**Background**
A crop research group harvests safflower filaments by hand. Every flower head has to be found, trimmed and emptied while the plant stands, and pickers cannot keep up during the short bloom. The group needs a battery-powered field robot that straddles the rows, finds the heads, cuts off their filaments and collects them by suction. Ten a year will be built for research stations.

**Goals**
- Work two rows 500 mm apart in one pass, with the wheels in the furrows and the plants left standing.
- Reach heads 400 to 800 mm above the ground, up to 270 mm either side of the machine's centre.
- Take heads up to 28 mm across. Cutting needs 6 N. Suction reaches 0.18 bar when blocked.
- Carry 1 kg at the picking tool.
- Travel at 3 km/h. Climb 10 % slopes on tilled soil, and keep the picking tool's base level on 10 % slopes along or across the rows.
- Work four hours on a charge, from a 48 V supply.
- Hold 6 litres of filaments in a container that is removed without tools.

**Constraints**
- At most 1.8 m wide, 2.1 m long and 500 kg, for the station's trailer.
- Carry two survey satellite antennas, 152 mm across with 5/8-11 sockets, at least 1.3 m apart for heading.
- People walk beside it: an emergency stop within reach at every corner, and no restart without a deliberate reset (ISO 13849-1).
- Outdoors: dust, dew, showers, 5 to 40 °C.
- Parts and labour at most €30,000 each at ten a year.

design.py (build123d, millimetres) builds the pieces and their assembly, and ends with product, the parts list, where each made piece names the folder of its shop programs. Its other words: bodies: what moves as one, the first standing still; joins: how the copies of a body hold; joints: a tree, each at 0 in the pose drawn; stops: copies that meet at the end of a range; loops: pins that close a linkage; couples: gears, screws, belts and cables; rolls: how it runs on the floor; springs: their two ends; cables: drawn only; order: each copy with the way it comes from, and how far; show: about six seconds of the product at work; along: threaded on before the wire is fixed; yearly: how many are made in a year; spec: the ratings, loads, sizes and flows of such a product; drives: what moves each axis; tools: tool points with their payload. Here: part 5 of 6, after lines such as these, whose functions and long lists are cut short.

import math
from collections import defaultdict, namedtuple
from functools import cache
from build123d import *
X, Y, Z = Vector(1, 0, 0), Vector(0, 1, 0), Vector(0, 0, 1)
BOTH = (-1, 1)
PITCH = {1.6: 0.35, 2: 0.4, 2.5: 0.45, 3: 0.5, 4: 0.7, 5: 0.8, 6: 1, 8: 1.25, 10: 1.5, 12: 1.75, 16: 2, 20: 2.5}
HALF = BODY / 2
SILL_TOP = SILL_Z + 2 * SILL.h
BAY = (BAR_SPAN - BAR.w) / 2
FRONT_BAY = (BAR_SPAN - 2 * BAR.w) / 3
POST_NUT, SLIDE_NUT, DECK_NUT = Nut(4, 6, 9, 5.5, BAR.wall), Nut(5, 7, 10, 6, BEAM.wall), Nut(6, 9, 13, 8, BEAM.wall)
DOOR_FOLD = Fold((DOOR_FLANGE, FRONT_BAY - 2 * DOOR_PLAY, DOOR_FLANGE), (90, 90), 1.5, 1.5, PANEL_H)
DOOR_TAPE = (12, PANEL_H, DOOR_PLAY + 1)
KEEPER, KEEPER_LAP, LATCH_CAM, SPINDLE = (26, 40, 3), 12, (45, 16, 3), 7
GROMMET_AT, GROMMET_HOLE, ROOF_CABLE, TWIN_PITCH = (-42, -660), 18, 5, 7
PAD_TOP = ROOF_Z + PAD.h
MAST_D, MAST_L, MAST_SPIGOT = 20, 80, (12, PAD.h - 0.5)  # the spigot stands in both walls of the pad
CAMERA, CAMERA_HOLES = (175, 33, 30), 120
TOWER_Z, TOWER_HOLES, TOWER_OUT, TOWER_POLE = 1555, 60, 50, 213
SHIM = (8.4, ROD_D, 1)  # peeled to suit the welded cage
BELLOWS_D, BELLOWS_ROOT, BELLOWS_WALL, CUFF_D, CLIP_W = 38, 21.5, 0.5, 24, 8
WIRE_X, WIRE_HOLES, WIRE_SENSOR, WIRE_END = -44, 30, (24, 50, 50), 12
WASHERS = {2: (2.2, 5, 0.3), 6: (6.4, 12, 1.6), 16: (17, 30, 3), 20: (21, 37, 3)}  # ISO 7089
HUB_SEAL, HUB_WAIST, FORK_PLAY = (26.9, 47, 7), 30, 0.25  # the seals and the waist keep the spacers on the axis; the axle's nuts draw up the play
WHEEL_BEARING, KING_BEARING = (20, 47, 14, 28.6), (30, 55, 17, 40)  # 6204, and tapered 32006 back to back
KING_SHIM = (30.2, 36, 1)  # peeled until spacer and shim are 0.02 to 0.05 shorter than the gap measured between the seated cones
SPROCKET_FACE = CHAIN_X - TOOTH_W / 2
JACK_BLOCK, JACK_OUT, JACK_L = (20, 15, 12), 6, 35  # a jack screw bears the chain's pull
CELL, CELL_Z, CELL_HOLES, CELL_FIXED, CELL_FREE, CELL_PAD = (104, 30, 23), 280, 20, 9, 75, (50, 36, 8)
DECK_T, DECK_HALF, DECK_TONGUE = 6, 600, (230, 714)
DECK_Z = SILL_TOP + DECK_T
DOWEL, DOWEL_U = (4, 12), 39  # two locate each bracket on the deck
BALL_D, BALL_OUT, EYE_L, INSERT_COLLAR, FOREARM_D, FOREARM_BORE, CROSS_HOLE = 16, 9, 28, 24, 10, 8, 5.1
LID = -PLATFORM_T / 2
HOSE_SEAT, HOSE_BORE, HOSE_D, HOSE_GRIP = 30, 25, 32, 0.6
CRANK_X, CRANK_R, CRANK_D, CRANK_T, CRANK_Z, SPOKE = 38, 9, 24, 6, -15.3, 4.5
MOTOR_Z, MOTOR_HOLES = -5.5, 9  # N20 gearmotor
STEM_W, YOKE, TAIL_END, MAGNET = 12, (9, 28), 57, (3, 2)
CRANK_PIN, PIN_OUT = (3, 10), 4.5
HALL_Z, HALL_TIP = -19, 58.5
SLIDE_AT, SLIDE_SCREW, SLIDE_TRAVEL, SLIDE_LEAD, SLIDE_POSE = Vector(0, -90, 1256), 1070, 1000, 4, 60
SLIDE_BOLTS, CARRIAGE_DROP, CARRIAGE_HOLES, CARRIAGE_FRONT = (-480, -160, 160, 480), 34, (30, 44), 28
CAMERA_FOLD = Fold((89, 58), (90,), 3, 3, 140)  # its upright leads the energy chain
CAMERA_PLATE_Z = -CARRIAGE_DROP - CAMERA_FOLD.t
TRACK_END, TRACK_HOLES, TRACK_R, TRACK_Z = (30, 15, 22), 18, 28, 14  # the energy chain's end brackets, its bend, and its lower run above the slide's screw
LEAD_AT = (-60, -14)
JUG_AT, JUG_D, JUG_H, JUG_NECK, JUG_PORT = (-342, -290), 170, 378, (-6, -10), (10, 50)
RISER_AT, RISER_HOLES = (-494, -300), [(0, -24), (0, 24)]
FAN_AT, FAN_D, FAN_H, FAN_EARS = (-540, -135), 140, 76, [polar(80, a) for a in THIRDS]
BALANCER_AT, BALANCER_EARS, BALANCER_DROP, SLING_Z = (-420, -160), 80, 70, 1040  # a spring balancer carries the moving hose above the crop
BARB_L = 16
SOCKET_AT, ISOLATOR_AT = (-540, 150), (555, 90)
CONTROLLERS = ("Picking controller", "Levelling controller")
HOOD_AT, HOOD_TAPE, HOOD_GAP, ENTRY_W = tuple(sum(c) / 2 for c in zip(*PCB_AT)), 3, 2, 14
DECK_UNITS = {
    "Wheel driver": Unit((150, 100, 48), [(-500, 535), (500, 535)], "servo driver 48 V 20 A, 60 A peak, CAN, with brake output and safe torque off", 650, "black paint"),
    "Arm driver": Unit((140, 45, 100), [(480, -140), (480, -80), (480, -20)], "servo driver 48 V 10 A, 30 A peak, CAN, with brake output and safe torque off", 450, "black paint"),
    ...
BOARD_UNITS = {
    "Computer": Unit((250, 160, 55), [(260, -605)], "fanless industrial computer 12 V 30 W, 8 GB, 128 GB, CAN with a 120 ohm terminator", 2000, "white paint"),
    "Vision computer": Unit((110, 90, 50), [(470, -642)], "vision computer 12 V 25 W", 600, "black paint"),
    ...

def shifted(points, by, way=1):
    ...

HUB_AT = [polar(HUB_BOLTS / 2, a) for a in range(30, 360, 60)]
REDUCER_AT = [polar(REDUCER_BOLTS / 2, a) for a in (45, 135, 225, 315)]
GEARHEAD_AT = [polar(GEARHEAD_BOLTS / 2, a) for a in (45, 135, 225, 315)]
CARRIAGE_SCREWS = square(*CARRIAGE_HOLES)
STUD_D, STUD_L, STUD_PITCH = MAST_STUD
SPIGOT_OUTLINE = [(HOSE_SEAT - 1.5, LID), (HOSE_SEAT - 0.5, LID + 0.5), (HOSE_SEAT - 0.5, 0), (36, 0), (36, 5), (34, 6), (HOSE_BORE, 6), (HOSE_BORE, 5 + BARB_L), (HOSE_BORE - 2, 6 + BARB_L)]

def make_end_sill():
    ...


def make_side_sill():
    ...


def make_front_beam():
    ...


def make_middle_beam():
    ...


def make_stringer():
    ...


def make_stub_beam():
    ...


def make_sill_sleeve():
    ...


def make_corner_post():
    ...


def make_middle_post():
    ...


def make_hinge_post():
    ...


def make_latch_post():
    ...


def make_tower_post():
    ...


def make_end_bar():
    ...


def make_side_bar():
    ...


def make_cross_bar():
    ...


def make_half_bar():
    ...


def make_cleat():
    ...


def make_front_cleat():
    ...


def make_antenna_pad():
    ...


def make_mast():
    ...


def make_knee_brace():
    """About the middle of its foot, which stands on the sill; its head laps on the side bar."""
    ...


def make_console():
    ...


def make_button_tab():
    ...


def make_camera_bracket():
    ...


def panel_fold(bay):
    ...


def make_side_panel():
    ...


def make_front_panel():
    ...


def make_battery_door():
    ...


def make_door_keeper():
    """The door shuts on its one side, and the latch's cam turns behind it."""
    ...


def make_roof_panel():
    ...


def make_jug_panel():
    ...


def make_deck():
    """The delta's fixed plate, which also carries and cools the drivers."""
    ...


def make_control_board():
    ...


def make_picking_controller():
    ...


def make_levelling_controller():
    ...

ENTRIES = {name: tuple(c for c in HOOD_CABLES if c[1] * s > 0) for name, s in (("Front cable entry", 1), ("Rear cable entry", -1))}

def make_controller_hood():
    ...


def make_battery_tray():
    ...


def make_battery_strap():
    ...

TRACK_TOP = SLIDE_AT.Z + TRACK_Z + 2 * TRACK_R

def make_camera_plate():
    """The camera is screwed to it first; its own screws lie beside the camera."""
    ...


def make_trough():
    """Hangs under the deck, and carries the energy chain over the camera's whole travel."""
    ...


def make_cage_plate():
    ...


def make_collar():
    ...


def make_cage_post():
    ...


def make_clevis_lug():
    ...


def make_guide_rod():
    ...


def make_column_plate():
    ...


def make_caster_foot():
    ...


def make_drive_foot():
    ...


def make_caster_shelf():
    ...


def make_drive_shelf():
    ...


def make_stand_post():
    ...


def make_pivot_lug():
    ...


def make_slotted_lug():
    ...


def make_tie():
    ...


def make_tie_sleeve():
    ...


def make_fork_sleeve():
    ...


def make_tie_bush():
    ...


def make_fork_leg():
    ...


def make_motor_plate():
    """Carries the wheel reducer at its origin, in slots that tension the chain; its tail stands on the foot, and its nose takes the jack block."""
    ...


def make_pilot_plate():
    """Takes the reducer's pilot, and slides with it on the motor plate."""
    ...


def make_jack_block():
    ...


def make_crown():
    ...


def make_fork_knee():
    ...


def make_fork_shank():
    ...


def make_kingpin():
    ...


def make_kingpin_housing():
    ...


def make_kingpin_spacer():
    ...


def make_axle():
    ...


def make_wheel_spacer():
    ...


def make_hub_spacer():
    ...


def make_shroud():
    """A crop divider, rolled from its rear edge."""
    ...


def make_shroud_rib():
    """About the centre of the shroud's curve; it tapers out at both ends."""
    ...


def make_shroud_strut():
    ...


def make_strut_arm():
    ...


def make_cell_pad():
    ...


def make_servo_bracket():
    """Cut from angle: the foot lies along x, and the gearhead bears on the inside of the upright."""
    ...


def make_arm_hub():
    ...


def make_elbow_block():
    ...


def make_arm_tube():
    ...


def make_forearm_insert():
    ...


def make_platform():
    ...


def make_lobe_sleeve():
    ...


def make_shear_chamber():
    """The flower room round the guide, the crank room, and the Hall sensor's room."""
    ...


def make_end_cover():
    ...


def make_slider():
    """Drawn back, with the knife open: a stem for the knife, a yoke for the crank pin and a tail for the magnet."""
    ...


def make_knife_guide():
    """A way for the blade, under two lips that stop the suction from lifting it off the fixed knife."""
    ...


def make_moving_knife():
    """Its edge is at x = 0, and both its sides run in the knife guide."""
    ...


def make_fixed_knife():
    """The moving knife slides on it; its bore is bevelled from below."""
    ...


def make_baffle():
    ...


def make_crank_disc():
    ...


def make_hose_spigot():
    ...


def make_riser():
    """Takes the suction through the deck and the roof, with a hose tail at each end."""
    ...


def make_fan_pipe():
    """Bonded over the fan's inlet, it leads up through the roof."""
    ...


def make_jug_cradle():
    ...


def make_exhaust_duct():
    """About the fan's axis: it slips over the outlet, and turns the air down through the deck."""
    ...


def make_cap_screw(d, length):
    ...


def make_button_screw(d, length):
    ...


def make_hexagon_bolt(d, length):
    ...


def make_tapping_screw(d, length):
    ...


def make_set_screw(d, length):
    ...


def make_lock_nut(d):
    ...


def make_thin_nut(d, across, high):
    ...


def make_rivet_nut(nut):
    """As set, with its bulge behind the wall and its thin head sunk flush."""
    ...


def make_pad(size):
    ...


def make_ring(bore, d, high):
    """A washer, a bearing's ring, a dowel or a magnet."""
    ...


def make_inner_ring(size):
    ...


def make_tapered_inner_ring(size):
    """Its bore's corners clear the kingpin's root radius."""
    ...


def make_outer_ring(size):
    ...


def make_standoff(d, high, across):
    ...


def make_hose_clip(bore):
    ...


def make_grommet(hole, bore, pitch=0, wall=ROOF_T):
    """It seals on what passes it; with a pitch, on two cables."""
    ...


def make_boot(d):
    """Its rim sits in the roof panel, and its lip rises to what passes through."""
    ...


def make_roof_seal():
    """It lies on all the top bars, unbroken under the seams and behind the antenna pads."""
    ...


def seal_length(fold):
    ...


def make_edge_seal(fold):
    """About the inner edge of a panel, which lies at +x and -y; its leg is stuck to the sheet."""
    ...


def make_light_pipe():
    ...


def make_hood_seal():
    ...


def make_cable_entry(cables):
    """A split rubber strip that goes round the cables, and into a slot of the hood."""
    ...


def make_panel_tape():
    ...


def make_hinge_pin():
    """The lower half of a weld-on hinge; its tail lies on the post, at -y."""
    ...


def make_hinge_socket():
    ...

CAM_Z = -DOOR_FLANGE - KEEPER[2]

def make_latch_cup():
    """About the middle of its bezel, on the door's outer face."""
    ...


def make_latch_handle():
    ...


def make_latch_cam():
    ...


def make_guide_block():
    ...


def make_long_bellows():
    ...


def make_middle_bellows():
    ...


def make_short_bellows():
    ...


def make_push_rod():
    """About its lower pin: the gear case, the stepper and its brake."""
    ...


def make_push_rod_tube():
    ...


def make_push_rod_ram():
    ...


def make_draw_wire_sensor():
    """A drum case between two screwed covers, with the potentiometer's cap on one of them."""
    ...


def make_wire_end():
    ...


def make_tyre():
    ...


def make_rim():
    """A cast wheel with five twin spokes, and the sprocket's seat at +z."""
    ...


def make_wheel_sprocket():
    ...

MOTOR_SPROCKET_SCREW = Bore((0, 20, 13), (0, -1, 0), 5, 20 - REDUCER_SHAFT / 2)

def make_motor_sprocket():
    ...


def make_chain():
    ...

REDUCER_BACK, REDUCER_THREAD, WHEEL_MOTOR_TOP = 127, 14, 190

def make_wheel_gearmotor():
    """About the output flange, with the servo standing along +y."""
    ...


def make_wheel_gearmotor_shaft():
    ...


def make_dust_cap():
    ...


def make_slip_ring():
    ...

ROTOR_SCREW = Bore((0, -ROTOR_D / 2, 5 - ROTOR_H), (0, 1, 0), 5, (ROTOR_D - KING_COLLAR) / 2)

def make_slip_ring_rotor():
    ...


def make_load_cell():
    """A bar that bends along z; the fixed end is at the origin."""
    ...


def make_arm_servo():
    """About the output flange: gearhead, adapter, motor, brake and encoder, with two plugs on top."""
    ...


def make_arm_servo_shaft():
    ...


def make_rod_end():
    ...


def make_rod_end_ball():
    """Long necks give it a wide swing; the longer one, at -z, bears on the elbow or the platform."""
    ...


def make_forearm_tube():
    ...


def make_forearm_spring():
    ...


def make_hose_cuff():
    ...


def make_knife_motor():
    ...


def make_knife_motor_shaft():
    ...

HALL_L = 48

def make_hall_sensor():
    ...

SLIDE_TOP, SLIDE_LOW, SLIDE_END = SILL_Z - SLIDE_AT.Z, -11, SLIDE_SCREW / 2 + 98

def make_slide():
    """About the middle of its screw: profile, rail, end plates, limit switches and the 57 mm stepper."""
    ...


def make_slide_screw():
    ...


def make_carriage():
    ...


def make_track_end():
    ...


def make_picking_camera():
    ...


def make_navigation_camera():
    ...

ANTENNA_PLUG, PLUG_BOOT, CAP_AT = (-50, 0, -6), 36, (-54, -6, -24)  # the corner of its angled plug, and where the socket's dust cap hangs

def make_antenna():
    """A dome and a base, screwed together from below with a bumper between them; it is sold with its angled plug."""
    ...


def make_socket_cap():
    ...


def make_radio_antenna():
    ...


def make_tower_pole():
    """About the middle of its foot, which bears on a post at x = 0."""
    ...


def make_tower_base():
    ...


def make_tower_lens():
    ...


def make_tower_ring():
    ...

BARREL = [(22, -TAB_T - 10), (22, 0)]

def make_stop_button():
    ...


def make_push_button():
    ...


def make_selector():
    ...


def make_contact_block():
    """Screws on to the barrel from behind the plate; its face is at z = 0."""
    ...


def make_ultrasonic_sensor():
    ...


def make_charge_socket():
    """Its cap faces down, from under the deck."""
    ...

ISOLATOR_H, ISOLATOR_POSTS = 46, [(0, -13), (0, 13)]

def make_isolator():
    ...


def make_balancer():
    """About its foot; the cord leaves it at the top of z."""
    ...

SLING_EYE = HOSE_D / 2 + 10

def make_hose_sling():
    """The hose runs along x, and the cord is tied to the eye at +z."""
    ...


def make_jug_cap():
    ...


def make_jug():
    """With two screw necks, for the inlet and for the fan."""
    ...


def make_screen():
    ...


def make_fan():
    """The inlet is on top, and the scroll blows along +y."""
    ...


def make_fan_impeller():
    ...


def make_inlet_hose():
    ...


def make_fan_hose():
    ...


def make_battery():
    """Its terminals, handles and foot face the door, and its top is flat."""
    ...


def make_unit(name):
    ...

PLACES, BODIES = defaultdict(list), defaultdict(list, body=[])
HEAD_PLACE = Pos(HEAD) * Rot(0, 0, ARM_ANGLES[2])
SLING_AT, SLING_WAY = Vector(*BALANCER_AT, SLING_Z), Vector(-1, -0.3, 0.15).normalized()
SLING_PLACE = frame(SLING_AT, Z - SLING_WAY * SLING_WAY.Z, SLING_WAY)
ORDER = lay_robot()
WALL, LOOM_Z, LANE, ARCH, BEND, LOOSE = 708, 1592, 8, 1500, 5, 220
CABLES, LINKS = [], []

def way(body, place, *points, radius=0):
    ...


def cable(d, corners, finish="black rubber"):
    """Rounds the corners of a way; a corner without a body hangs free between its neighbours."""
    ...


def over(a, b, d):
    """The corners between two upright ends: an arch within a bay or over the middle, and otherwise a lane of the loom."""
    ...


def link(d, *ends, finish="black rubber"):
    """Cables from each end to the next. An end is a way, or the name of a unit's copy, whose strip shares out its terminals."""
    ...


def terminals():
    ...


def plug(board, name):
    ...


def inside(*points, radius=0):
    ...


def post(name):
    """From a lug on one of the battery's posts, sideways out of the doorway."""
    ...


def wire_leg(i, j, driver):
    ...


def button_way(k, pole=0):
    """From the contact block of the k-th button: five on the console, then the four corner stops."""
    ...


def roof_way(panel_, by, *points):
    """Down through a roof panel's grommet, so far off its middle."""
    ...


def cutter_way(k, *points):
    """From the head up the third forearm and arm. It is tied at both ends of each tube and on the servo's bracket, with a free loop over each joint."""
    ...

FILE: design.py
def wire_robot():
    picking, levelling = CONTROLLERS
    for name, unit, colour in (("plus", "Fuse-1", "red rubber"), ("minus", "Fuse-1", "black rubber"), ("data", "Battery module-1", "black rubber")):
        link(5 if name == "data" else 9, post(name), unit, finish=colour)
    always, switched = "Fuse box-1", "Fuse box-2"
    feed, out = [way("body", PLACES["Isolator"][0], (*at, ISOLATOR_H), (*at, ISOLATOR_H + 60), (75 - at[1] / 2, 70, ISOLATOR_H + 60), (75 - at[1] / 2, 320 - at[1], ISOLATOR_H + 20)) for at in ISOLATOR_POSTS]  # round the second arm
    link(9, "Fuse-1", feed, finish="red rubber")
    link(9, "Fuse-1", "Filter-1")
    link(9, out, "Filter-1", "Contactor-1", "Contactor-2", switched, finish="red rubber")
    link(9, "Filter-1", always, finish="red rubber")
    for box in (switched, always):
        link(9, "Filter-1", box)
    link(6, "Precharge unit-1", "Contactor-2", finish="orange rubber")
    charge, *interlock = [inside((*at, DECK_Z + 22)) for at in shifted([(4, 0), (-4, -4), (-4, 4)], SOCKET_AT)]
    link(7, "Fuse-1", charge, finish="orange rubber")
    fan = lambda z: way("body", PLACES["Fan"][0], (-FAN_D / 2, 0, z), (-FAN_D / 2 - 25 - z, 0, z), (-FAN_D / 2 - 25 - z, 0, FAN_H))
    for k in (1, 2):
        link(9, switched, f"Wheel driver-{k}", finish="orange rubber")
    for k in (1, 2, 3):
        link(7, switched, f"Arm driver-{k}", finish="orange rubber")
    link(5, switched, fan(10), finish="orange rubber")
    for volts in (24, 12, 5):
        link(6, always, f"Converter {volts} V-1", finish="orange rubber")
    link(7, "Converter 24 V-1", "Relay unit-1", *[f"Stepper driver-{k}" for k in (5, 2, 1, 4, 3)], finish="blue rubber")
    link(4, "Converter 24 V-1", "Safety relay-1", "IO module-1", "Opto module-1", "AD module-1", finish="blue rubber")
    link(5, "Converter 12 V-1", "Computer-1", "Vision computer-1", "Network switch-1", "Access point-1", finish="yellow rubber")
    link(4, "Converter 12 V-1", "Receiver-1", finish="yellow rubber")
    link(4, "Converter 12 V-1", "Relay unit-1", finish="yellow rubber")
    for board in CONTROLLERS:
        link(4, "Relay unit-1", plug(board, "supply"), finish="yellow rubber")
    for unit in ("Inertial unit-1", "Slide controller-1"):
        link(4, "Converter 5 V-1", unit, finish="yellow rubber")
    # The stop loop, and what it cuts
    link(4, "Safety relay-1", button_way(7, -1))
    for a, b in ((7, 4), (4, 5), (6, 8)):
        link(4, button_way(a, 1), button_way(b, -1))
    link(4, button_way(5, 1), interlock[0])
    link(4, interlock[1], button_way(6, -1))
    link(4, button_way(8, 1), "Safety relay-1")
    link(4, "Safety relay-1", button_way(3))  # the yellow button is the reset
    link(4, "Safety relay-1", "IO module-1", finish="grey rubber")
    link(5, "Contactor-1", "Safety relay-1", "Relay unit-1", finish="blue rubber")
    link(5, "Safety relay-1", "Precharge unit-1", "Contactor-2", finish="blue rubber")
    link(4, "Safety relay-1", *[f"Arm driver-{k}" for k in (1, 2, 3)], "Wheel driver-2", "Wheel driver-1", finish="blue rubber")
    # Buses
    for board in CONTROLLERS:
        link(4, "IO module-1", plug(board, "can"), finish="purple rubber")
    link(4, "Computer-1", "IO module-1", *[f"Arm driver-{k}" for k in (1, 2, 3)], "Wheel driver-2", "Wheel driver-1", "Battery module-1", "Inertial unit-1", finish="purple rubber")
    link(4, "Receiver-1", "Computer-1", "Vision computer-1", "Slide controller-1", "Stepper driver-3", finish="grey rubber")
    link(5, "Computer-1", "Network switch-1", "Access point-1", finish="grey rubber")
    link(5, plug(levelling, "steps"), "Opto module-1", *[f"Stepper driver-{k}" for k in (5, 4, 2, 1)], finish="grey rubber")
    link(4, plug(levelling, "i2c"), "Tilt sensor-1", finish="grey rubber")
    link(4, plug(levelling, "rs485"), "AD module-1", finish="grey rubber")
    link(4, plug(picking, "fan"), fan(20), finish="grey rubber")
    link(4, "IO module-1", "Loudspeaker-1", finish="grey rubber")
    # Motors, sensors and signals
    for (i, j), driver in {(-1, -1): 1, (-1, 1): 2, (1, -1): 4, (1, 1): 5}.items():
        wire_leg(i, j, f"Stepper driver-{driver}")
    for k, place in enumerate(PLACES["Arm servo"], 1):
        for d, z in ((7, -150), (6, -190)):
            link(d, f"Arm driver-{k}", way("body", place, (0, 42, z)))
    link(3, plug(picking, "knife"), cutter_way(0, (CRANK_X, 0, MOTOR_Z + 24), (CRANK_X, 0, 128)))
    link(3, plug(picking, "hall"), cutter_way(1, (HALL_TIP + HALL_L, 0, HALL_Z), (HALL_TIP + HALL_L + 32, 0, HALL_Z), (HALL_TIP + HALL_L + 32, 0, 30), (CRANK_X + 4, 0, 50), (CRANK_X + 4, 0, 126)))
    for k in range(3):
        link(4, "Battery module-1" if k == 2 else "IO module-1", button_way(k))
    for s, place in zip(BOTH, PLACES["Ultrasonic sensor"]):
        back = (place * Pos(0, 0, -22)).position
        link(4, "Computer-1", inside(back, back - Y * 30, back + Vector(s * 60, -30, 0), back + Vector(s * 60, -30, 100)))
    end = SLIDE_AT - X * SLIDE_END
    link(6, "Stepper driver-3", inside(end, (-WALL, end.Y, end.Z), (-WALL, end.Y, SILL_TOP)))
    end = SLIDE_AT + X * (SLIDE_SCREW / 2 + 12) + Z * 15
    link(4, "Slide controller-1", inside(end, (WALL, end.Y, end.Z), (WALL, end.Y, SILL_TOP)))
    x, low, gap = -CAMERA[0] / 2, CAMERA_PLATE_Z - CAMERA[1] / 2, CAMERA_FOLD.legs[0] - CARRIAGE_FRONT
    carriage, y, half = Pos(SLIDE_AT + X * SLIDE_POSE), gap + TRACK_END[2] / 2, TRACK_END[0] / 2
    cable(5, way("carriage", carriage, (x, 0, low), (x - 36, 0, low), (x - 36, gap - 1.5, low), (x - 36, gap - 1.5, TRACK_Z + 4), (x + 16, y, TRACK_Z), (-half, y, TRACK_Z), radius=18))
    turn = (SLIDE_POSE + SLIDE_TRAVEL / 2) / 2 + half + TRACK_R
    rolling = inside((turn, SLIDE_AT.Y + y, SLIDE_AT.Z + TRACK_Z), (turn, LEAD_AT[1], TRACK_TOP), (half, LEAD_AT[1], TRACK_TOP), radius=TRACK_R)
    cable(TRACK_END[1], way("carriage", carriage, (half, y, TRACK_Z)) + rolling, "black plastic")
    link(5, "Vision computer-1", inside((-half, LEAD_AT[1], TRACK_TOP), (*LEAD_AT, TRACK_TOP), (*LEAD_AT, DECK_Z + 20), radius=18))
    x, _, z = ANTENNA_PLUG
    for seat, panel_, by in zip(PLACES["Antenna"], (0, 2), (0, -TWIN_PITCH / 2)):
        link(ROOF_CABLE, "Receiver-1", roof_way(panel_, by, *[corner.at for corner in way("body", seat, (x, PLUG_BOOT, z), (x, PLUG_BOOT + 10, z))]))
        cable(1.5, way("body", seat, (x - 5.5, 0, 20), (x - 18, 0, 14), (x - 14, CAP_AT[1], CAP_AT[2] + 14), CAP_AT, radius=10), "stainless steel")  # the dust cap's tether
    eye = PLACES["Navigation camera"][0] * Pos(-40, CAMERA[1] / 2, 0)
    link(ROOF_CABLE, "Computer-1", roof_way(2, TWIN_PITCH / 2, eye.position, (eye * Pos(0, 50, 0)).position))
    link(ROOF_CABLE, "Receiver-1", roof_way(3, 0, (15 - HALF, 0, PAD_TOP + 8), (50 - HALF, 0, PAD_TOP + 8)))
    link(ROOF_CABLE, "IO module-1", roof_way(1, 0, (HALF + TOWER_OUT - 9, 0, PAD_TOP + 8), (HALF, 0, PAD_TOP + 8)))
    strips = terminals()
    for d, pair, finish in LINKS:
        a, b = [[strips[end].pop(0)] if isinstance(end, str) else end for end in pair]
        cable(d, a + over(a[-1].at, b[-1].at, d) + b[::-1], finish)
    top = SPIGOT_OUTLINE[-1][1] - LID
    sling = inside(SLING_AT - SLING_WAY * 110, SLING_AT, SLING_AT + SLING_WAY * 110, radius=LOOSE)
    bight = inside((-570, -230, 900), (*RISER_AT, 900), (*RISER_AT, DECK_Z - DECK_T - 2 - BARB_L), radius=LOOSE)  # it hangs beside the rows, and pays out when the head reaches the far one
    cable(1.5, inside((*BALANCER_AT, SILL_TOP - BALANCER_DROP), (SLING_PLACE * Pos(0, 0, SLING_EYE)).position), "white plastic")  # the balancer's cord
    cable(HOSE_D, way("head", HEAD_PLACE, (0, 0, top)) + way(None, HEAD_PLACE, (0, 0, top + 140), radius=LOOSE) + sling + bight, "#e8e2cf plastic")


wire_robot()

if __name__ == "__main__":
    assembly = Compound(children=[
        *[at * make_end_sill() for at in PLACES["End sill"]],  # End sill
        *[at * make_side_sill() for at in PLACES["Side sill"]],  # Side sill
        *[at * make_front_beam() for at in PLACES["Front beam"]],  # Front beam
        *[at * make_middle_beam() for at in PLACES["Middle beam"]],  # Middle beam
        *[at * make_stringer() for at in PLACES["Stringer"]],  # Stringer
        *[at * make_stub_beam() for at in PLACES["Stub beam"]],  # Stub beam
        *[at * make_sill_sleeve() for at in PLACES["Sill sleeve"]],  # Sill sleeve
        *[at * make_corner_post() for at in PLACES["Corner post"]],  # Corner post
        *[at * make_middle_post() for at in PLACES["Middle post"]],  # Middle post
        *[at * make_hinge_post() for at in PLACES["Hinge post"]],  # Hinge post
        *[at * make_latch_post() for at in PLACES["Latch post"]],  # Latch post
        *[at * make_tower_post() for at in PLACES["Tower post"]],  # Tower post
        *[at * make_end_bar() for at in PLACES["End bar"]],  # End bar
        *[at * make_side_bar() for at in PLACES["Side bar"]],  # Side bar
        *[at * make_knee_brace() for at in PLACES["Knee brace"]],  # Knee brace
        *[at * make_cleat() for at in PLACES["Cleat"]],  # Cleat
        *[at * make_front_cleat() for at in PLACES["Front cleat"]],  # Front cleat
        *[at * make_antenna_pad() for at in PLACES["Antenna pad"]],  # Antenna pad
        *[at * make_mast() for at in PLACES["Mast"]],  # Mast
        *[at * make_camera_bracket() for at in PLACES["Camera bracket"]],  # Camera bracket
        *[at * make_console() for at in PLACES["Console"]],  # Console
        *[at * make_button_tab() for at in PLACES["Button tab"]],  # Button tab
        *[at * make_door_keeper() for at in PLACES["Door keeper"]],  # Door keeper
        *[at * make_battery_door() for at in PLACES["Battery door"]],  # Battery door
        *[at * make_hinge_pin() for at in PLACES["Hinge pin"]],  # Hinge pin
        *[at * make_hinge_socket() for at in PLACES["Hinge socket"]],  # Hinge socket
        *[at * make_rivet_nut(POST_NUT) for at in PLACES["Rivet nut M4"]],  # Rivet nut M4
        *[at * make_rivet_nut(DECK_NUT) for at in PLACES["Rivet nut M6"]],  # Rivet nut M6
        *[at * make_rivet_nut(SLIDE_NUT) for at in PLACES["Rivet nut M5"]],  # Rivet nut M5
        *[at * make_collar() for at in PLACES["Collar"]],  # Collar
        *[at * make_cage_post() for at in PLACES["Cage post"]],  # Cage post
        *[at * make_cage_plate() for at in PLACES["Cage plate"]],  # Cage plate
        *[at * make_clevis_lug() for at in PLACES["Clevis lug"]],  # Clevis lug
        *[at * make_caster_foot() for at in PLACES["Caster foot"]],  # Caster foot

        *[at * make_column_plate() for at in PLACES["Column plate"]],  # Column plate
        *[at * make_stand_post() for at in PLACES["Stand post"]],  # Stand post
        *[at * make_caster_shelf() for at in PLACES["Caster shelf"]],  # Caster shelf
        *[at * make_slotted_lug() for at in PLACES["Slotted lug"]],  # Slotted lug
        *[at * make_guide_rod() for at in PLACES["Guide rod"]],  # Guide rod
        *[at * make_ring(*SHIM) for at in PLACES["Rod shim"]],  # Rod shim
        *[at * make_long_bellows() for at in PLACES["Long bellows"]],  # Long bellows
        *[at * make_hose_clip(CUFF_D) for at in PLACES["Bellows clip"]],  # Bellows clip
        *[at * make_guide_block() for at in PLACES["Guide block"]],  # Guide block
        *[at * make_middle_bellows() for at in PLACES["Middle bellows"]],  # Middle bellows
        *[at * make_short_bellows() for at in PLACES["Short bellows"]],  # Short bellows
        *[at * make_cap_screw(5, 40) for at in PLACES["Screw M5x40"]],  # Screw M5x40
        *[at * make_cap_screw(8, 30) for at in PLACES["Screw M8x30"]],  # Screw M8x30
        *[at * make_cap_screw(8, 20) for at in PLACES["Screw M8x20"]],  # Screw M8x20
        *[at * make_push_rod() for at in PLACES["Push rod"]],  # Push rod
        *[at * make_push_rod_tube() for at in PLACES["Push rod tube"]],  # Push rod tube
        *[at * make_push_rod_ram() for at in PLACES["Push rod ram"]],  # Push rod ram
        *[at * make_cap_screw(8, 45) for at in PLACES["Screw M8x45"]],  # Screw M8x45
        *[at * make_lock_nut(8) for at in PLACES["Lock nut M8"]],  # Lock nut M8
        *[at * make_draw_wire_sensor() for at in PLACES["Draw wire sensor"]],  # Draw wire sensor
        *[at * make_cap_screw(4, 16) for at in PLACES["Screw M4x16"]],  # Screw M4x16
        *[at * make_wire_end() for at in PLACES["Wire end"]],  # Wire end
        *[at * make_kingpin_housing() for at in PLACES["Kingpin housing"]],  # Kingpin housing
        *[at * make_tapered_inner_ring(KING_BEARING) for at in PLACES["Kingpin bearing inner ring"]],  # Kingpin bearing inner ring
        *[at * make_outer_ring(KING_BEARING) for at in PLACES["Kingpin bearing outer ring"]],  # Kingpin bearing outer ring
        *[at * make_kingpin_spacer() for at in PLACES["Kingpin spacer"]],  # Kingpin spacer
        *[at * make_ring(*KING_SHIM) for at in PLACES["Kingpin shim"]],  # Kingpin shim
        *[at * make_slip_ring() for at in PLACES["Slip ring"]],  # Slip ring
        *[at * make_slip_ring_rotor() for at in PLACES["Slip ring rotor"]],  # Slip ring rotor
        *[at * make_cap_screw(4, 8) for at in PLACES["Screw M4x8"]],  # Screw M4x8
        *[at * make_cap_screw(8, 25) for at in PLACES["Screw M8x25"]],  # Screw M8x25
        *[at * make_crown() for at in PLACES["Crown"]],  # Crown
        *[at * make_kingpin() for at in PLACES["Kingpin"]],  # Kingpin
        *[at * make_fork_knee() for at in PLACES["Fork knee"]],  # Fork knee
        *[at * make_fork_shank() for at in PLACES["Fork shank"]],  # Fork shank
        *[at * make_fork_sleeve() for at in PLACES["Fork sleeve"]],  # Fork sleeve
        *[at * make_cell_pad() for at in PLACES["Cell pad"]],  # Cell pad
        *[at * make_lock_nut(20) for at in PLACES["Lock nut M20"]],  # Lock nut M20
        *[at * make_ring(*WASHERS[20]) for at in PLACES["Washer M20"]],  # Washer M20
        *[at * make_set_screw(5, 8) for at in PLACES["Set screw M5x8"]],  # Set screw M5x8
        *[at * make_dust_cap() for at in PLACES["Dust cap"]],  # Dust cap
        *[at * make_rim() for at in PLACES["Rim"]],  # Rim
        *[at * make_tyre() for at in PLACES["Tyre"]],  # Tyre
        *[at * make_hub_spacer() for at in PLACES["Hub spacer"]],  # Hub spacer
        *[at * make_ring(*HUB_SEAL) for at in PLACES["Hub seal"]],  # Hub seal
        *[at * make_inner_ring(WHEEL_BEARING) for at in PLACES["Wheel bearing inner ring"]],  # Wheel bearing inner ring
        *[at * make_outer_ring(WHEEL_BEARING) for at in PLACES["Wheel bearing outer ring"]],  # Wheel bearing outer ring
        *[at * make_wheel_spacer() for at in PLACES["Wheel spacer"]],  # Wheel spacer
        *[at * make_axle() for at in PLACES["Axle"]],  # Axle
        *[at * make_ring(*WASHERS[16]) for at in PLACES["Washer M16"]],  # Washer M16
        *[at * make_lock_nut(16) for at in PLACES["Lock nut M16"]],  # Lock nut M16
        *[at * make_load_cell() for at in PLACES["Load cell"]],  # Load cell
        *[at * make_shroud_strut() for at in PLACES["Shroud strut"]],  # Shroud strut
        *[at * make_strut_arm() for at in PLACES["Strut arm"]],  # Strut arm
        *[at * make_cap_screw(5, 16) for at in PLACES["Screw M5x16"]],  # Screw M5x16
        *[at * make_shroud() for at in PLACES["Shroud"]],  # Shroud
        *[at * make_shroud_rib() for at in PLACES["Shroud rib"]],  # Shroud rib
        *[at * make_button_screw(6, 10) for at in PLACES["Button screw M6x10"]],  # Button screw M6x10
        *[at * make_button_screw(5, 8) for at in PLACES["Button screw M5x8"]],  # Button screw M5x8
        *[at * make_hexagon_bolt(8, 70) for at in PLACES["Bolt M8x70"]],  # Bolt M8x70
        *[at * make_drive_foot() for at in PLACES["Drive foot"]],  # Drive foot
        *[at * make_drive_shelf() for at in PLACES["Drive shelf"]],  # Drive shelf
        *[at * make_pivot_lug() for at in PLACES["Pivot lug"]],  # Pivot lug
        *[at * make_fork_leg() for at in PLACES["Fork leg"]],  # Fork leg
        *[at * make_motor_plate() for at in PLACES["Motor plate"]],  # Motor plate
        *[at * make_jack_block() for at in PLACES["Jack block"]],  # Jack block
        *[at * make_pilot_plate() for at in PLACES["Pilot plate"]],  # Pilot plate
        *[at * make_ring(*WASHERS[6]) for at in PLACES["Washer M6"]],  # Washer M6
        *[at * make_cap_screw(6, 30) for at in PLACES["Screw M6x30"]],  # Screw M6x30
        *[at * make_thin_nut(6, 10, 5.2) for at in PLACES["Nut M6"]],  # Nut M6
        *[at * make_hexagon_bolt(6, JACK_L) for at in PLACES["Bolt M6x35"]],  # Bolt M6x35
        *[at * make_wheel_gearmotor() for at in PLACES["Wheel gearmotor"]],  # Wheel gearmotor
        *[at * make_wheel_gearmotor_shaft() for at in PLACES["Wheel gearmotor shaft"]],  # Wheel gearmotor shaft
        *[at * make_cap_screw(6, 20) for at in PLACES["Screw M6x20"]],  # Screw M6x20
        *[at * make_motor_sprocket() for at in PLACES["Motor sprocket"]],  # Motor sprocket
        *[at * make_wheel_sprocket() for at in PLACES["Wheel sprocket"]],  # Wheel sprocket
        *[at * make_hexagon_bolt(8, 20) for at in PLACES["Bolt M8x20"]],  # Bolt M8x20
        *[at * make_chain() for at in PLACES["Chain"]],  # Chain
        *[at * make_tie() for at in PLACES["Tie"]],  # Tie
        *[at * make_tie_sleeve() for at in PLACES["Tie sleeve"]],  # Tie sleeve
        *[at * make_tie_bush() for at in PLACES["Tie bush"]],  # Tie bush
        *[at * make_cap_screw(10, 65) for at in PLACES["Screw M10x65"]],  # Screw M10x65
        *[at * make_lock_nut(10) for at in PLACES["Lock nut M10"]],  # Lock nut M10
        *[at * make_deck() for at in PLACES["Deck"]],  # Deck
        *[at * make_slide() for at in PLACES["Slide"]],  # Slide
        *[at * make_slide_screw() for at in PLACES["Slide screw"]],  # Slide screw
        *[at * make_carriage() for at in PLACES["Carriage"]],  # Carriage
        *[at * make_cap_screw(5, 50) for at in PLACES["Screw M5x50"]],  # Screw M5x50
        *[at * make_camera_plate() for at in PLACES["Camera plate"]],  # Camera plate
        *[at * make_button_screw(4, 8) for at in PLACES["Button screw M4x8"]],  # Button screw M4x8
        *[at * make_picking_camera() for at in PLACES["Picking camera"]],  # Picking camera
        *[at * make_button_screw(3, 8) for at in PLACES["Button screw M3x8"]],  # Button screw M3x8
        *[at * make_track_end() for at in PLACES["Track end"]],  # Track end
        *[at * make_button_screw(3, 25) for at in PLACES["Button screw M3x25"]],  # Button screw M3x25
        *[at * make_trough() for at in PLACES["Trough"]],  # Trough
        *[at * make_arm_hub() for at in PLACES["Arm hub"]],  # Arm hub
        *[at * make_arm_tube() for at in PLACES["Arm tube"]],  # Arm tube
        *[at * make_elbow_block() for at in PLACES["Elbow block"]],  # Elbow block
        *[at * make_cap_screw(5, 45) for at in PLACES["Screw M5x45"]],  # Screw M5x45
        *[at * make_lock_nut(5) for at in PLACES["Lock nut M5"]],  # Lock nut M5
        *[at * make_servo_bracket() for at in PLACES["Servo bracket"]],  # Servo bracket
        *[at * make_arm_servo() for at in PLACES["Arm servo"]],  # Arm servo
        *[at * make_arm_servo_shaft() for at in PLACES["Arm servo shaft"]],  # Arm servo shaft
        *[at * make_button_screw(5, 16) for at in PLACES["Button screw M5x16"]],  # Button screw M5x16
        *[at * make_cap_screw(6, 14) for at in PLACES["Screw M6x14"]],  # Screw M6x14
        *[at * make_cap_screw(6, 35) for at in PLACES["Screw M6x35"]],  # Screw M6x35
        *[at * make_ring(0, *DOWEL) for at in PLACES["Dowel"]],  # Dowel
        *[at * make_forearm_tube() for at in PLACES["Forearm tube"]],  # Forearm tube
        *[at * make_forearm_insert() for at in PLACES["Forearm insert"]],  # Forearm insert
        *[at * make_rod_end() for at in PLACES["Rod end"]],  # Rod end
        *[at * make_rod_end_ball() for at in PLACES["Rod end ball"]],  # Rod end ball
        *[at * make_cap_screw(5, 90) for at in PLACES["Screw M5x90"]],  # Screw M5x90
        *[at * make_forearm_spring() for at in PLACES["Forearm spring"]],  # Forearm spring
        *[at * make_platform() for at in PLACES["Platform"]],  # Platform
        *[at * make_hose_spigot() for at in PLACES["Hose spigot"]],  # Hose spigot
        *[at * make_lobe_sleeve() for at in PLACES["Lobe sleeve"]],  # Lobe sleeve
        *[at * make_knife_motor() for at in PLACES["Knife motor"]],  # Knife motor
        *[at * make_knife_motor_shaft() for at in PLACES["Knife motor shaft"]],  # Knife motor shaft
        *[at * make_cap_screw(1.6, 3) for at in PLACES["Screw M1.6x3"]],  # Screw M1.6x3
        *[at * make_crank_disc() for at in PLACES["Crank disc"]],  # Crank disc
        *[at * make_set_screw(2.5, 10) for at in PLACES["Set screw M2.5x10"]],  # Set screw M2.5x10
        *[at * make_ring(0, *CRANK_PIN) for at in PLACES["Crank pin"]],  # Crank pin
        *[at * make_shear_chamber() for at in PLACES["Shear chamber"]],  # Shear chamber
        *[at * make_fixed_knife() for at in PLACES["Fixed knife"]],  # Fixed knife
        *[at * make_knife_guide() for at in PLACES["Knife guide"]],  # Knife guide
        *[at * make_tapping_screw(2.2, 9.5) for at in PLACES["Tapping screw 2.2x9.5"]],  # Tapping screw 2.2x9.5
        *[at * make_slider() for at in PLACES["Slider"]],  # Slider
        *[at * make_moving_knife() for at in PLACES["Moving knife"]],  # Moving knife
        *[at * make_ring(*WASHERS[2]) for at in PLACES["Washer M2"]],  # Washer M2
        *[at * make_cap_screw(2, 5) for at in PLACES["Screw M2x5"]],  # Screw M2x5
        *[at * make_ring(0, *MAGNET) for at in PLACES["Magnet"]],  # Magnet
        *[at * make_baffle() for at in PLACES["Baffle"]],  # Baffle
        *[at * make_tapping_screw(2.2, 19) for at in PLACES["Tapping screw 2.2x19"]],  # Tapping screw 2.2x19
        *[at * make_end_cover() for at in PLACES["End cover"]],  # End cover
        *[at * make_tapping_screw(2.2, 13) for at in PLACES["Tapping screw 2.2x13"]],  # Tapping screw 2.2x13
        *[at * make_hall_sensor() for at in PLACES["Hall sensor"]],  # Hall sensor
        *[at * make_thin_nut(8, 13, 4) for at in PLACES["Sensor nut"]],  # Sensor nut
        *[at * make_hose_cuff() for at in PLACES["Hose cuff"]],  # Hose cuff
        *[at * make_hose_clip(HOSE_D) for at in PLACES["Hose clip"]],  # Hose clip
        *[at * make_push_button() for at in PLACES["Green button"]],  # Green button
        *[at * make_contact_block() for at in PLACES["Contact block"]],  # Contact block
        *[at * make_selector() for at in PLACES["Selector"]],  # Selector
        *[at * make_push_button() for at in PLACES["Yellow button"]],  # Yellow button
        *[at * make_stop_button() for at in PLACES["Stop button"]],  # Stop button
        *[at * make_ultrasonic_sensor() for at in PLACES["Ultrasonic sensor"]],  # Ultrasonic sensor
        *[at * make_thin_nut(22, 27, 5) for at in PLACES["Panel nut"]],  # Panel nut
        *[at * make_side_panel() for at in PLACES["Side panel"]],  # Side panel
        *[at * make_button_screw(4, 12) for at in PLACES["Button screw M4x12"]],  # Button screw M4x12
        *[at * make_front_panel() for at in PLACES["Front panel"]],  # Front panel
        *[at * make_panel_tape() for at in PLACES["Panel tape"]],  # Panel tape
        *[at * make_edge_seal(panel_fold(BAY)) for at in PLACES["Side seal"]],  # Side seal
        *[at * make_edge_seal(panel_fold(FRONT_BAY)) for at in PLACES["Front seal"]],  # Front seal
        *[at * make_edge_seal(DOOR_FOLD) for at in PLACES["Door seal"]],  # Door seal
        *[at * make_pad(DOOR_TAPE) for at in PLACES["Door tape"]],  # Door tape
        *[at * make_latch_cup() for at in PLACES["Latch cup"]],  # Latch cup
        *[at * make_latch_handle() for at in PLACES["Latch handle"]],  # Latch handle
        *[at * make_latch_cam() for at in PLACES["Latch cam"]],  # Latch cam
        *[at * make_button_screw(5, 12) for at in PLACES["Button screw M5x12"]],  # Button screw M5x12
        *[at * make_button_screw(4, 6) for at in PLACES["Button screw M4x6"]],  # Button screw M4x6
        *[at * make_unit("Wheel driver") for at in PLACES["Wheel driver"]],  # Wheel driver
        *[at * make_unit("Arm driver") for at in PLACES["Arm driver"]],  # Arm driver
        *[at * make_unit("Stepper driver") for at in PLACES["Stepper driver"]],  # Stepper driver
        *[at * make_unit("Converter 24 V") for at in PLACES["Converter 24 V"]],  # Converter 24 V
        *[at * make_unit("Converter 12 V") for at in PLACES["Converter 12 V"]],  # Converter 12 V
        *[at * make_unit("Converter 5 V") for at in PLACES["Converter 5 V"]],  # Converter 5 V
        *[at * make_unit("Fuse") for at in PLACES["Fuse"]],  # Fuse
        *[at * make_unit("Fuse box") for at in PLACES["Fuse box"]],  # Fuse box
        *[at * make_unit("Filter") for at in PLACES["Filter"]],  # Filter
        *[at * make_unit("Contactor") for at in PLACES["Contactor"]],  # Contactor
        *[at * make_unit("Precharge unit") for at in PLACES["Precharge unit"]],  # Precharge unit
        *[at * make_unit("Battery module") for at in PLACES["Battery module"]],  # Battery module
        *[at * make_unit("Inertial unit") for at in PLACES["Inertial unit"]],  # Inertial unit
        *[at * make_unit("Tilt sensor") for at in PLACES["Tilt sensor"]],  # Tilt sensor
        *[at * make_charge_socket() for at in PLACES["Charge socket"]],  # Charge socket
        *[at * make_isolator() for at in PLACES["Isolator"]],  # Isolator
        *[at * make_standoff(5, 50, 8) for at in PLACES["Standoff M5x50"]],  # Standoff M5x50
        *[at * make_control_board() for at in PLACES["Control board"]],  # Control board
        *[at * make_unit("Computer") for at in PLACES["Computer"]],  # Computer
        *[at * make_unit("Vision computer") for at in PLACES["Vision computer"]],  # Vision computer
        *[at * make_unit("Network switch") for at in PLACES["Network switch"]],  # Network switch
        *[at * make_unit("Access point") for at in PLACES["Access point"]],  # Access point
        *[at * make_unit("Receiver") for at in PLACES["Receiver"]],  # Receiver
        *[at * make_unit("IO module") for at in PLACES["IO module"]],  # IO module
        *[at * make_unit("Safety relay") for at in PLACES["Safety relay"]],  # Safety relay
        *[at * make_unit("Relay unit") for at in PLACES["Relay unit"]],  # Relay unit
        *[at * make_unit("Opto module") for at in PLACES["Opto module"]],  # Opto module
        *[at * make_unit("AD module") for at in PLACES["AD module"]],  # AD module
        *[at * make_unit("Slide controller") for at in PLACES["Slide controller"]],  # Slide controller
        *[at * make_unit("Loudspeaker") for at in PLACES["Loudspeaker"]],  # Loudspeaker
        *[at * make_cap_screw(4, 10) for at in PLACES["Screw M4x10"]],  # Screw M4x10
        *[at * make_standoff(3, 8, 5.5) for at in PLACES["Standoff M3x8"]],  # Standoff M3x8
        *[at * make_picking_controller() for at in PLACES["Picking controller"]],  # Picking controller
        *[at * make_levelling_controller() for at in PLACES["Levelling controller"]],  # Levelling controller
        *[at * make_button_screw(3, 6) for at in PLACES["Button screw M3x6"]],  # Button screw M3x6
        *[at * make_controller_hood() for at in PLACES["Controller hood"]],  # Controller hood
        *[at * make_hood_seal() for at in PLACES["Hood seal"]],  # Hood seal
        *[at * make_light_pipe() for at in PLACES["Light pipe"]],  # Light pipe
        *[at * make_cable_entry(ENTRIES["Front cable entry"]) for at in PLACES["Front cable entry"]],  # Front cable entry
        *[at * make_cable_entry(ENTRIES["Rear cable entry"]) for at in PLACES["Rear cable entry"]],  # Rear cable entry
        *[at * make_cap_screw(4, 12) for at in PLACES["Screw M4x12"]],  # Screw M4x12
        *[at * make_battery_tray() for at in PLACES["Battery tray"]],  # Battery tray
        *[at * make_battery() for at in PLACES["Battery"]],  # Battery
        *[at * make_battery_strap() for at in PLACES["Battery strap"]],  # Battery strap
        *[at * make_hexagon_bolt(6, 12) for at in PLACES["Bolt M6x12"]],  # Bolt M6x12
        *[at * make_cap_screw(6, 10) for at in PLACES["Screw M6x10"]],  # Screw M6x10
        *[at * make_riser() for at in PLACES["Riser"]],  # Riser
        *[at * make_jug_cradle() for at in PLACES["Jug cradle"]],  # Jug cradle
        *[at * make_fan() for at in PLACES["Fan"]],  # Fan
        *[at * make_fan_impeller() for at in PLACES["Fan impeller"]],  # Fan impeller
        *[at * make_exhaust_duct() for at in PLACES["Exhaust duct"]],  # Exhaust duct
        *[at * make_fan_pipe() for at in PLACES["Fan pipe"]],  # Fan pipe
        *[at * make_balancer() for at in PLACES["Balancer"]],  # Balancer
        *[at * make_hose_sling() for at in PLACES["Hose sling"]],  # Hose sling
        *[at * make_jug() for at in PLACES["Jug"]],  # Jug
        *[at * make_jug_cap() for at in PLACES["Jug cap"]],  # Jug cap
        *[at * make_screen() for at in PLACES["Screen"]],  # Screen
        *[at * make_inlet_hose() for at in PLACES["Inlet hose"]],  # Inlet hose
        *[at * make_fan_hose() for at in PLACES["Fan hose"]],  # Fan hose
        *[at * make_cross_bar() for at in PLACES["Cross bar"]],  # Cross bar
        *[at * make_half_bar() for at in PLACES["Half bar"]],  # Half bar
        *[at * make_jug_panel() for at in PLACES["Jug panel"]],  # Jug panel
        *[at * make_grommet(GROMMET_HOLE, ROOF_CABLE) for at in PLACES["Grommet"]],  # Grommet
        *[at * make_grommet(GROMMET_HOLE, ROOF_CABLE, TWIN_PITCH) for at in PLACES["Twin grommet"]],  # Twin grommet
        *[at * make_grommet(GROMMET_HOLE, ROOF_CABLE, wall=DECK_T) for at in PLACES["Deck grommet"]],  # Deck grommet
        *[at * make_boot(JUG_D) for at in PLACES["Jug collar"]],  # Jug collar
        *[at * make_boot(HOSE_D) for at in PLACES["Hose collar"]],  # Hose collar
        *[at * make_roof_seal() for at in PLACES["Roof seal"]],  # Roof seal
        *[at * make_roof_panel() for at in PLACES["Roof panel"]],  # Roof panel
        *[at * make_navigation_camera() for at in PLACES["Navigation camera"]],  # Navigation camera
        *[at * make_antenna() for at in PLACES["Antenna"]],  # Antenna
        *[at * make_socket_cap() for at in PLACES["Socket cap"]],  # Socket cap
        *[at * make_ring(0, 30, 6) for at in PLACES["Antenna magnet"]],  # Antenna magnet
        *[at * make_radio_antenna() for at in PLACES["Radio antenna"]],  # Radio antenna
        *[at * make_tower_pole() for at in PLACES["Tower pole"]],  # Tower pole
        *[at * make_tower_base() for at in PLACES["Tower base"]],  # Tower base
        *[at * make_tower_lens() for at in PLACES["Green lens"]],  # Green lens
        *[at * make_tower_ring() for at in PLACES["Tower ring"]],  # Tower ring
        *[at * make_tower_lens() for at in PLACES["Amber lens"]],  # Amber lens
        *[at * make_tower_lens() for at in PLACES["Red lens"]],  # Red lens
        *[at * make_button_screw(4, 14) for at in PLACES["Button screw M4x14"]],  # Button screw M4x14
    ])


def made(material, finish, *names, **words):
    return {name: {"folder": name.lower().replace(" ", "_"), "material": material, "finish": finish, **words} for name in names}


def bought(what, material, finish, grams, **words):
    return {"bought": what, "material": material, "finish": finish, "grams": grams, **words}


def thread(d, start, end, male=False, pitch=None):
    return {"male": male, "d": d, "pitch": pitch or PITCH[d], "from": list(start), "to": list(end)}


def tapped(points, d, z0, z1):
    return [thread(d, (x, y, z0), (x, y, z1)) for x, y in points]


STEEL, ALUMINIUM, SILVER, BLACK = "mild steel S235", "aluminium 6061-T6", "#c9cbcc paint", "#17171a paint"
STANDARDS = {"Screw": "ISO4762", "Button screw": "ISO7380", "Bolt": "ISO4017", "Tapping screw": "TAPPING", "Set screw": "ISO4026", "Nut": "ISO4032", "Lock nut": "ISO7040", "Washer": "ISO7089"}
WHEEL_UNIT = "cast wheel 2.15 x 10 with a six-bolt sprocket hub and tubeless tyre 3.00-10"
WHEEL_DRIVE = "servo motor 48 V 750 W 3000 r/min with brake, encoder and sealed right-angle planetary reducer 30:1, size 90, for 3200 N at mid-shaft"
ARM_DRIVE = "servo motor 48 V 400 W 3000 r/min with brake, absolute encoder and planetary gearhead 20:1"
PUSH_ROD = "ball screw linear actuator, 3000 N, stroke 150, with 57 mm stepper 24 V 3 N m, spring brake and limit switches"
SLIDE_UNIT = "ball screw slide, travel 1000, lead 4, with 57 mm stepper 24 V and two limit switches"
KNIFE_DRIVE = "N20 geared DC motor 12 V 180 r/min"
FAN_UNIT = "suction fan with brushless motor 48 V 250 W 30000 r/min and its driver"
ROD_END = "wide-angle rod end, bore 5, M6 female"
SLIP_RING = "pancake slip ring, bore 36, eight ways 2 A"
TOWER = "signal tower 24 V, three 50 mm lamps, on a pole"
KING_UNIT = "sealed tapered roller bearing 32006, 30 x 55 x 17"
DOOR_HINGE = "weld-on lift-off hinge, 40 long"
DOOR_LATCH = "flush quarter-turn latch with a wing handle and a friction detent"
BARREL_THREAD = [thread(22, (0, 0, 0), (0, 0, BARREL[0][1]), True, 1)]

PIECES = {
    **made(STEEL, SILVER, "End sill", "Side sill", "Front beam", "Middle beam", "Stringer", "Stub beam", "Corner post", "Middle post", "Hinge post", "Latch post", "Tower post", "End bar", "Side bar", "Cross bar", "Half bar"),
    **made(STEEL, SILVER, "Sill sleeve", "Knee brace", "Cleat", "Front cleat", "Antenna pad", "Console", "Button tab", "Camera bracket", "Door keeper"),
    **made(STEEL, SILVER, "Mast", threads=[thread(STUD_D, (0, 0, MAST_L + STUD_L), (0, 0, MAST_L + 4), True, STUD_PITCH)]),
    **made("steel DC01", "#b9bcbe paint", "Side panel", "Front panel", "Battery door"),
    **made("aluminium 5052-H32", "#b9bcbe paint", "Roof panel", "Jug panel"),
    **made("aluminium 5052-H32", "aluminium", "Camera plate", "Trough"),
    **made(STEEL, BLACK, "Battery tray", "Battery strap", "Cage plate", "Collar", "Clevis lug", "Column plate", "Caster shelf", "Drive shelf", "Stand post"),
    **made(STEEL, BLACK, "Pivot lug", "Slotted lug", "Tie", "Tie sleeve", "Fork sleeve", "Crown", "Fork knee", "Fork shank", "Shroud", "Cell pad", "Jack block"),
    **made("structural steel S355", BLACK, "Kingpin", "Cage post", "Caster foot", "Drive foot", "Fork leg", "Motor plate", "Shroud strut", "Strut arm", "Shroud rib"),
    **made(STEEL, "zinc steel", "Pilot plate"),
    **made("steel C45", "zinc steel", "Kingpin housing", "Axle"),
    **made("free-cutting steel 11SMnPb30", "zinc steel", "Kingpin spacer", "Wheel spacer", "Hub spacer", "Lobe sleeve"),
    **made("phosphor bronze", "bronze", "Tie bush", "Knife guide"),
    **made("hardened shaft steel", "chrome", "Guide rod"),
    **made(ALUMINIUM, "aluminium", "Deck", "Servo bracket", "Crank disc", "Hose spigot"),
    **made(ALUMINIUM, "black anodised aluminium", "Arm hub", "Elbow block", "Arm tube", "Forearm insert", "End cover"),
    **made("phenolic laminate", "#c9a64b plastic", "Control board"),
    **made("FR4", "green", *CONTROLLERS),
    **made("PA12", "black plastic", "Platform", "Shear chamber", "Slider", "Riser", "Fan pipe", "Jug cradle", "Exhaust duct", "Controller hood"),
    **made("stainless steel 420", "stainless steel", "Moving knife", "Fixed knife"),
    **made("stainless steel 304", "stainless steel", "Baffle"),
    # Every nut on a bolt has a nylon insert, and every screw in a metal thread is set with threadlocker
    **{name: {"bought": f"{STANDARDS[kind]} {size}"} for name in PLACES for kind, _, size in [name.rpartition(" ")] if kind in STANDARDS},
    **{f"Wheel bearing {ring} ring": {"bought": "BEARING 6204"} for ring in ("inner", "outer")},
    **{f"Kingpin bearing {ring} ring": bought(KING_UNIT, "bearing steel 100Cr6", "steel", 85) for ring in ("inner", "outer")},
    **{name: bought(f"{unit.bought}; terminals covered", "aluminium 6063-T6" if "plastic" not in unit.finish else "ABS V0", unit.finish, unit.grams) for name, unit in (DECK_UNITS | BOARD_UNITS).items()},
    "Crank pin": {"bought": "ISO2338 3x10"},
    "Antenna magnet": {"bought": "MAGNET 30x6"},
    "Dowel": {"bought": "ISO2338 4x12"},
    "Grommet": bought("split sealing grommet for an 18 hole and one 5 mm cable", "rubber EPDM", "black rubber", 2),
    "Twin grommet": bought("split sealing grommet for an 18 hole and two 5 mm cables", "rubber EPDM", "black rubber", 2),
    "Deck grommet": bought("split grommet for an 18 hole in a 6 plate, and one 5 mm cable", "rubber EPDM", "black rubber", 3),
    "Jug collar": bought("pipe flashing grommet with a wiper lip, bore 170", "rubber EPDM", "black rubber", 30),
    "Hose collar": bought("pipe flashing grommet with a wiper lip, bore 32", "rubber EPDM", "black rubber", 8),
    "Roof seal": bought("self-adhesive soft closed-cell EPDM foam tape 3.2 thick, 25 kPa at 25 %, cut and joined to a grid", "foam", "#b9bcbe rubber", 80),
    **{name: bought(f"self-adhesive EPDM foam angle seal 5 x 12, cut to {seal_length(fold)}", "foam", "black rubber", grams) for name, fold, grams in (("Side seal", panel_fold(BAY), 3), ("Front seal", panel_fold(FRONT_BAY), 2), ("Door seal", DOOR_FOLD, 2))},
    "Door tape": bought("self-adhesive EPDM foam tape 12 x 4, cut to length", "foam", "black rubber", 2),
    "Panel tape": bought("self-adhesive EPDM foam tape 14 x 2, cut to length", "foam", "black rubber", 1),
    "Light pipe": bought("panel light pipe 5 x 31", "PC", "clear", 1),
    "Hood seal": bought("self-adhesive EPDM foam tape 3 thick, cut and joined to a frame", "foam", "black rubber", 5),
    **{name: bought(f"split cable entry strip {ENTRY_W} wide, pierced for {len(cables)} cables", "rubber EPDM", "black rubber", 3 * len(cables) + 1) for name, cables in ENTRIES.items()},
    "Hinge pin": bought(DOOR_HINGE, STEEL, SILVER, 13),
    "Hinge socket": bought(DOOR_HINGE, STEEL, SILVER, 13),
    "Latch cup": bought(DOOR_LATCH, "PA6-GF30", "grey plastic", 45),
    "Latch handle": bought(DOOR_LATCH, "zinc", "chrome", 28, threads=tapped([(0, 0)], 4, CAM_Z - LATCH_CAM[2] + 0.2, CAM_Z - LATCH_CAM[2] + 7.2)),
    "Latch cam": bought("flat cam with a lead-in ramp, 45 long, for a square spindle 7", STEEL, "zinc steel", 18),
    "Rod shim": bought("peelable laminated shim 8.4 x 20, stacked to suit", "stainless steel 304", "stainless steel", 2),
    "Kingpin shim": bought("peelable laminated shim 30.2 x 36, 2 thick in layers of 0.025, peeled to suit", "stainless steel 304", "stainless steel", 3),
    "Hub seal": bought("radial shaft seal 27 x 47 x 7", "rubber NBR", "black rubber", 12),
    "Track end": bought("end bracket of an energy chain 22 x 15, radius 28, 600 long", "PA6-GF30", "black plastic", 10),
    "Isolator": bought("battery isolator switch 58 V 200 A with removable key, M22", "PA6-GF30 V0", "#c0281e plastic", 160, threads=[thread(22, (0, 0, 0), (0, 0, -DECK_T - 10), True, 1)]),
    "Balancer": bought("spring balancer 0.2 to 0.6 kg with 1 m of cord", "ABS", "black plastic", 150),
    "Hose sling": bought("hose sling for a 32 hose, tied to the balancer's cord", "PA6", "white plastic", 10),
    "Magnet": {"bought": "MAGNET 3x2"},
    "Sensor nut": {"bought": "ISO4035 M8x1"},
    "Panel nut": bought("panel nut M22 x 1", "PA6", "black plastic", 3, threads=[thread(22, (0, 0, 0), (0, 0, 5), pitch=1)]),

    **{f"Standoff M{d}x{high}": bought(f"hexagon spacer M{d}, {high} long, male and female", "brass C360", "brass", grams, threads=[thread(d, (0, 0, 0), (0, 0, -6), True), thread(d, (0, 0, high), (0, 0, high - min(2.4 * d, high - 2)))]) for d, high, grams in ((3, 8, 1.5), (5, 50, 22))},
    **{f"Rivet nut M{n.d}": bought(f"rivet nut M{n.d} with a thin countersunk head", "cold-heading steel C10C", "zinc steel", grams, set=True, threads=tapped([(0, 0)], n.d, n.thread - n.length, -n.length)) for n, grams in ((POST_NUT, 1), (SLIDE_NUT, 1.5), (DECK_NUT, 3.5))},
    "Charge socket": bought("two-pole charging socket 58 V 20 A with cap, and two interlock contacts that the plug opens, M22", "PA6", "black plastic", 30, threads=[thread(22, (0, 0, 0), (0, 0, DECK_T + 8), True, 1)]),
    "Wire end": bought("threaded end M4 of a draw wire", "brass C360", "nickel", 4, threads=[thread(4, (0, 0, 0), (0, 0, 6), True)]),
    "Guide block": bought("linear plain bearing block of SC20UU size, with a self-lubricating graphite bronze bush 20 x 32 x 42, 8 kN static", ALUMINIUM, "aluminium", 330),
    "Long bellows": bought("rod bellows, bore 20, with a cuff, a bead and a breather hole, 32 to 230 long", "rubber CR", "black rubber", 26),
    "Middle bellows": bought("rod bellows, bore 20, with two beads, 17 to 170 long", "rubber CR", "black rubber", 21),
    "Short bellows": bought("rod bellows, bore 20, with a cuff, a bead and a breather hole, 27 to 185 long", "rubber CR", "black rubber", 20),
    "Bellows clip": bought("worm drive hose clip 16-25", "stainless steel 304", "stainless steel", 8),
    "Hose clip": bought("worm drive hose clip 25-40", "stainless steel 304", "stainless steel", 9),
    "Push rod": bought(PUSH_ROD, "aluminium A380", "black paint", 2400),
    "Push rod tube": bought(PUSH_ROD, "aluminium 6063-T6", "aluminium", 350),
    "Push rod ram": bought(PUSH_ROD, "stainless steel 304", "stainless steel", 300),
    "Draw wire sensor": bought("draw-wire sensor 24 V, 0 to 500 mm", ALUMINIUM, "black paint", 250, threads=tapped([(0, s * WIRE_HOLES / 2) for s in BOTH], 4, 0, 10)),
    "Rim": bought(WHEEL_UNIT, "aluminium A356", BLACK, 2300, threads=tapped(HUB_AT, 8, SPROCKET_FACE, SPROCKET_FACE - 15)),
    "Tyre": bought(WHEEL_UNIT, "rubber NR", "#484643 rubber", 1900),
    "Wheel sprocket": bought("plate sprocket 08B-1, 28 teeth, bored and drilled to order", "steel C45", "blackened steel", 420),
    "Motor sprocket": bought("hub sprocket 08B-1, 14 teeth, bore 22 with keyway", "steel C45", "blackened steel", 230, threads=[thread(5, MOTOR_SPROCKET_SCREW.at, Vector(MOTOR_SPROCKET_SCREW.at) - Y * MOTOR_SPROCKET_SCREW.depth)]),
    "Chain": bought("roller chain 08B-1, 84 links, with connecting link", "steel C45", "blackened steel", 740),
    "Wheel gearmotor": bought(WHEEL_DRIVE, "aluminium A380", BLACK, 9000, threads=tapped(REDUCER_AT, 6, 0, -REDUCER_THREAD)),
    "Wheel gearmotor shaft": bought(WHEEL_DRIVE, "alloy steel 42CrMo4", "steel", 235),
    "Dust cap": bought("push-on dust cap 66", "rubber NBR", "black rubber", 25),
    "Slip ring": bought(SLIP_RING, "PA6-GF30", "black plastic", 90),
    "Slip ring rotor": bought(SLIP_RING, ALUMINIUM, "aluminium", 100, threads=[thread(5, ROTOR_SCREW.at, Vector(ROTOR_SCREW.at) + Y * ROTOR_SCREW.depth)]),
    "Load cell": bought("steel single-point bar load cell 200 kg, safe overload 150 %, for 300 N m off centre", "alloy steel 42CrMo4", "nickel", 430, threads=tapped([(CELL_FREE - CELL_FIXED + s * CELL_HOLES / 2, 0) for s in BOTH], 8, CELL[2], 0)),
    "Arm servo": bought(ARM_DRIVE, "aluminium A380", "#2a2a2e paint", 2700, threads=tapped(GEARHEAD_AT, 5, 0, -10)),
    "Arm servo shaft": bought(ARM_DRIVE, "alloy steel 42CrMo4", "steel", 75),
    "Rod end": bought(ROD_END, "aluminium 7075-T6", "black anodised aluminium", 8, threads=tapped([(0, 0)], 6, EYE_L, EYE_L - 11)),
    "Rod end ball": bought(ROD_END, "bearing steel 100Cr6", "steel", 15),
    "Forearm tube": bought("carbon fibre tube 10 x 8, cut to length", "carbon fibre", "black plastic", 28),
    "Forearm spring": bought("extension spring with hooks, wire 1, 8 across, free length 55", "stainless spring steel 301", "stainless steel", 4),
    "Hose cuff": bought("end cuff of the moving suction hose, bore 25, 1400 long", "TPU", "#e8e2cf plastic", 6),
    "Knife motor": bought(KNIFE_DRIVE, "brass C360", "steel", 9, threads=tapped([(0, s * MOTOR_HOLES / 2) for s in BOTH], 1.6, 0, 2.5)),
    "Knife motor shaft": bought(KNIFE_DRIVE, "steel C45", "steel", 1),
    "Hall sensor": bought("Hall proximity switch 12 V, M8 x 1", "brass C360", "nickel", 14, threads=[thread(8, (0, 0, 3), (0, 0, HALL_L - 8), True, 1)]),
    "Slide": bought(SLIDE_UNIT, "aluminium 6063-T6", "black anodised aluminium", 3300),
    "Slide screw": bought(SLIDE_UNIT, "steel C45", "steel", 900),
    "Carriage": bought(SLIDE_UNIT, ALUMINIUM, "aluminium", 330, threads=tapped(CARRIAGE_SCREWS, 4, -CARRIAGE_DROP, 8 - CARRIAGE_DROP)),
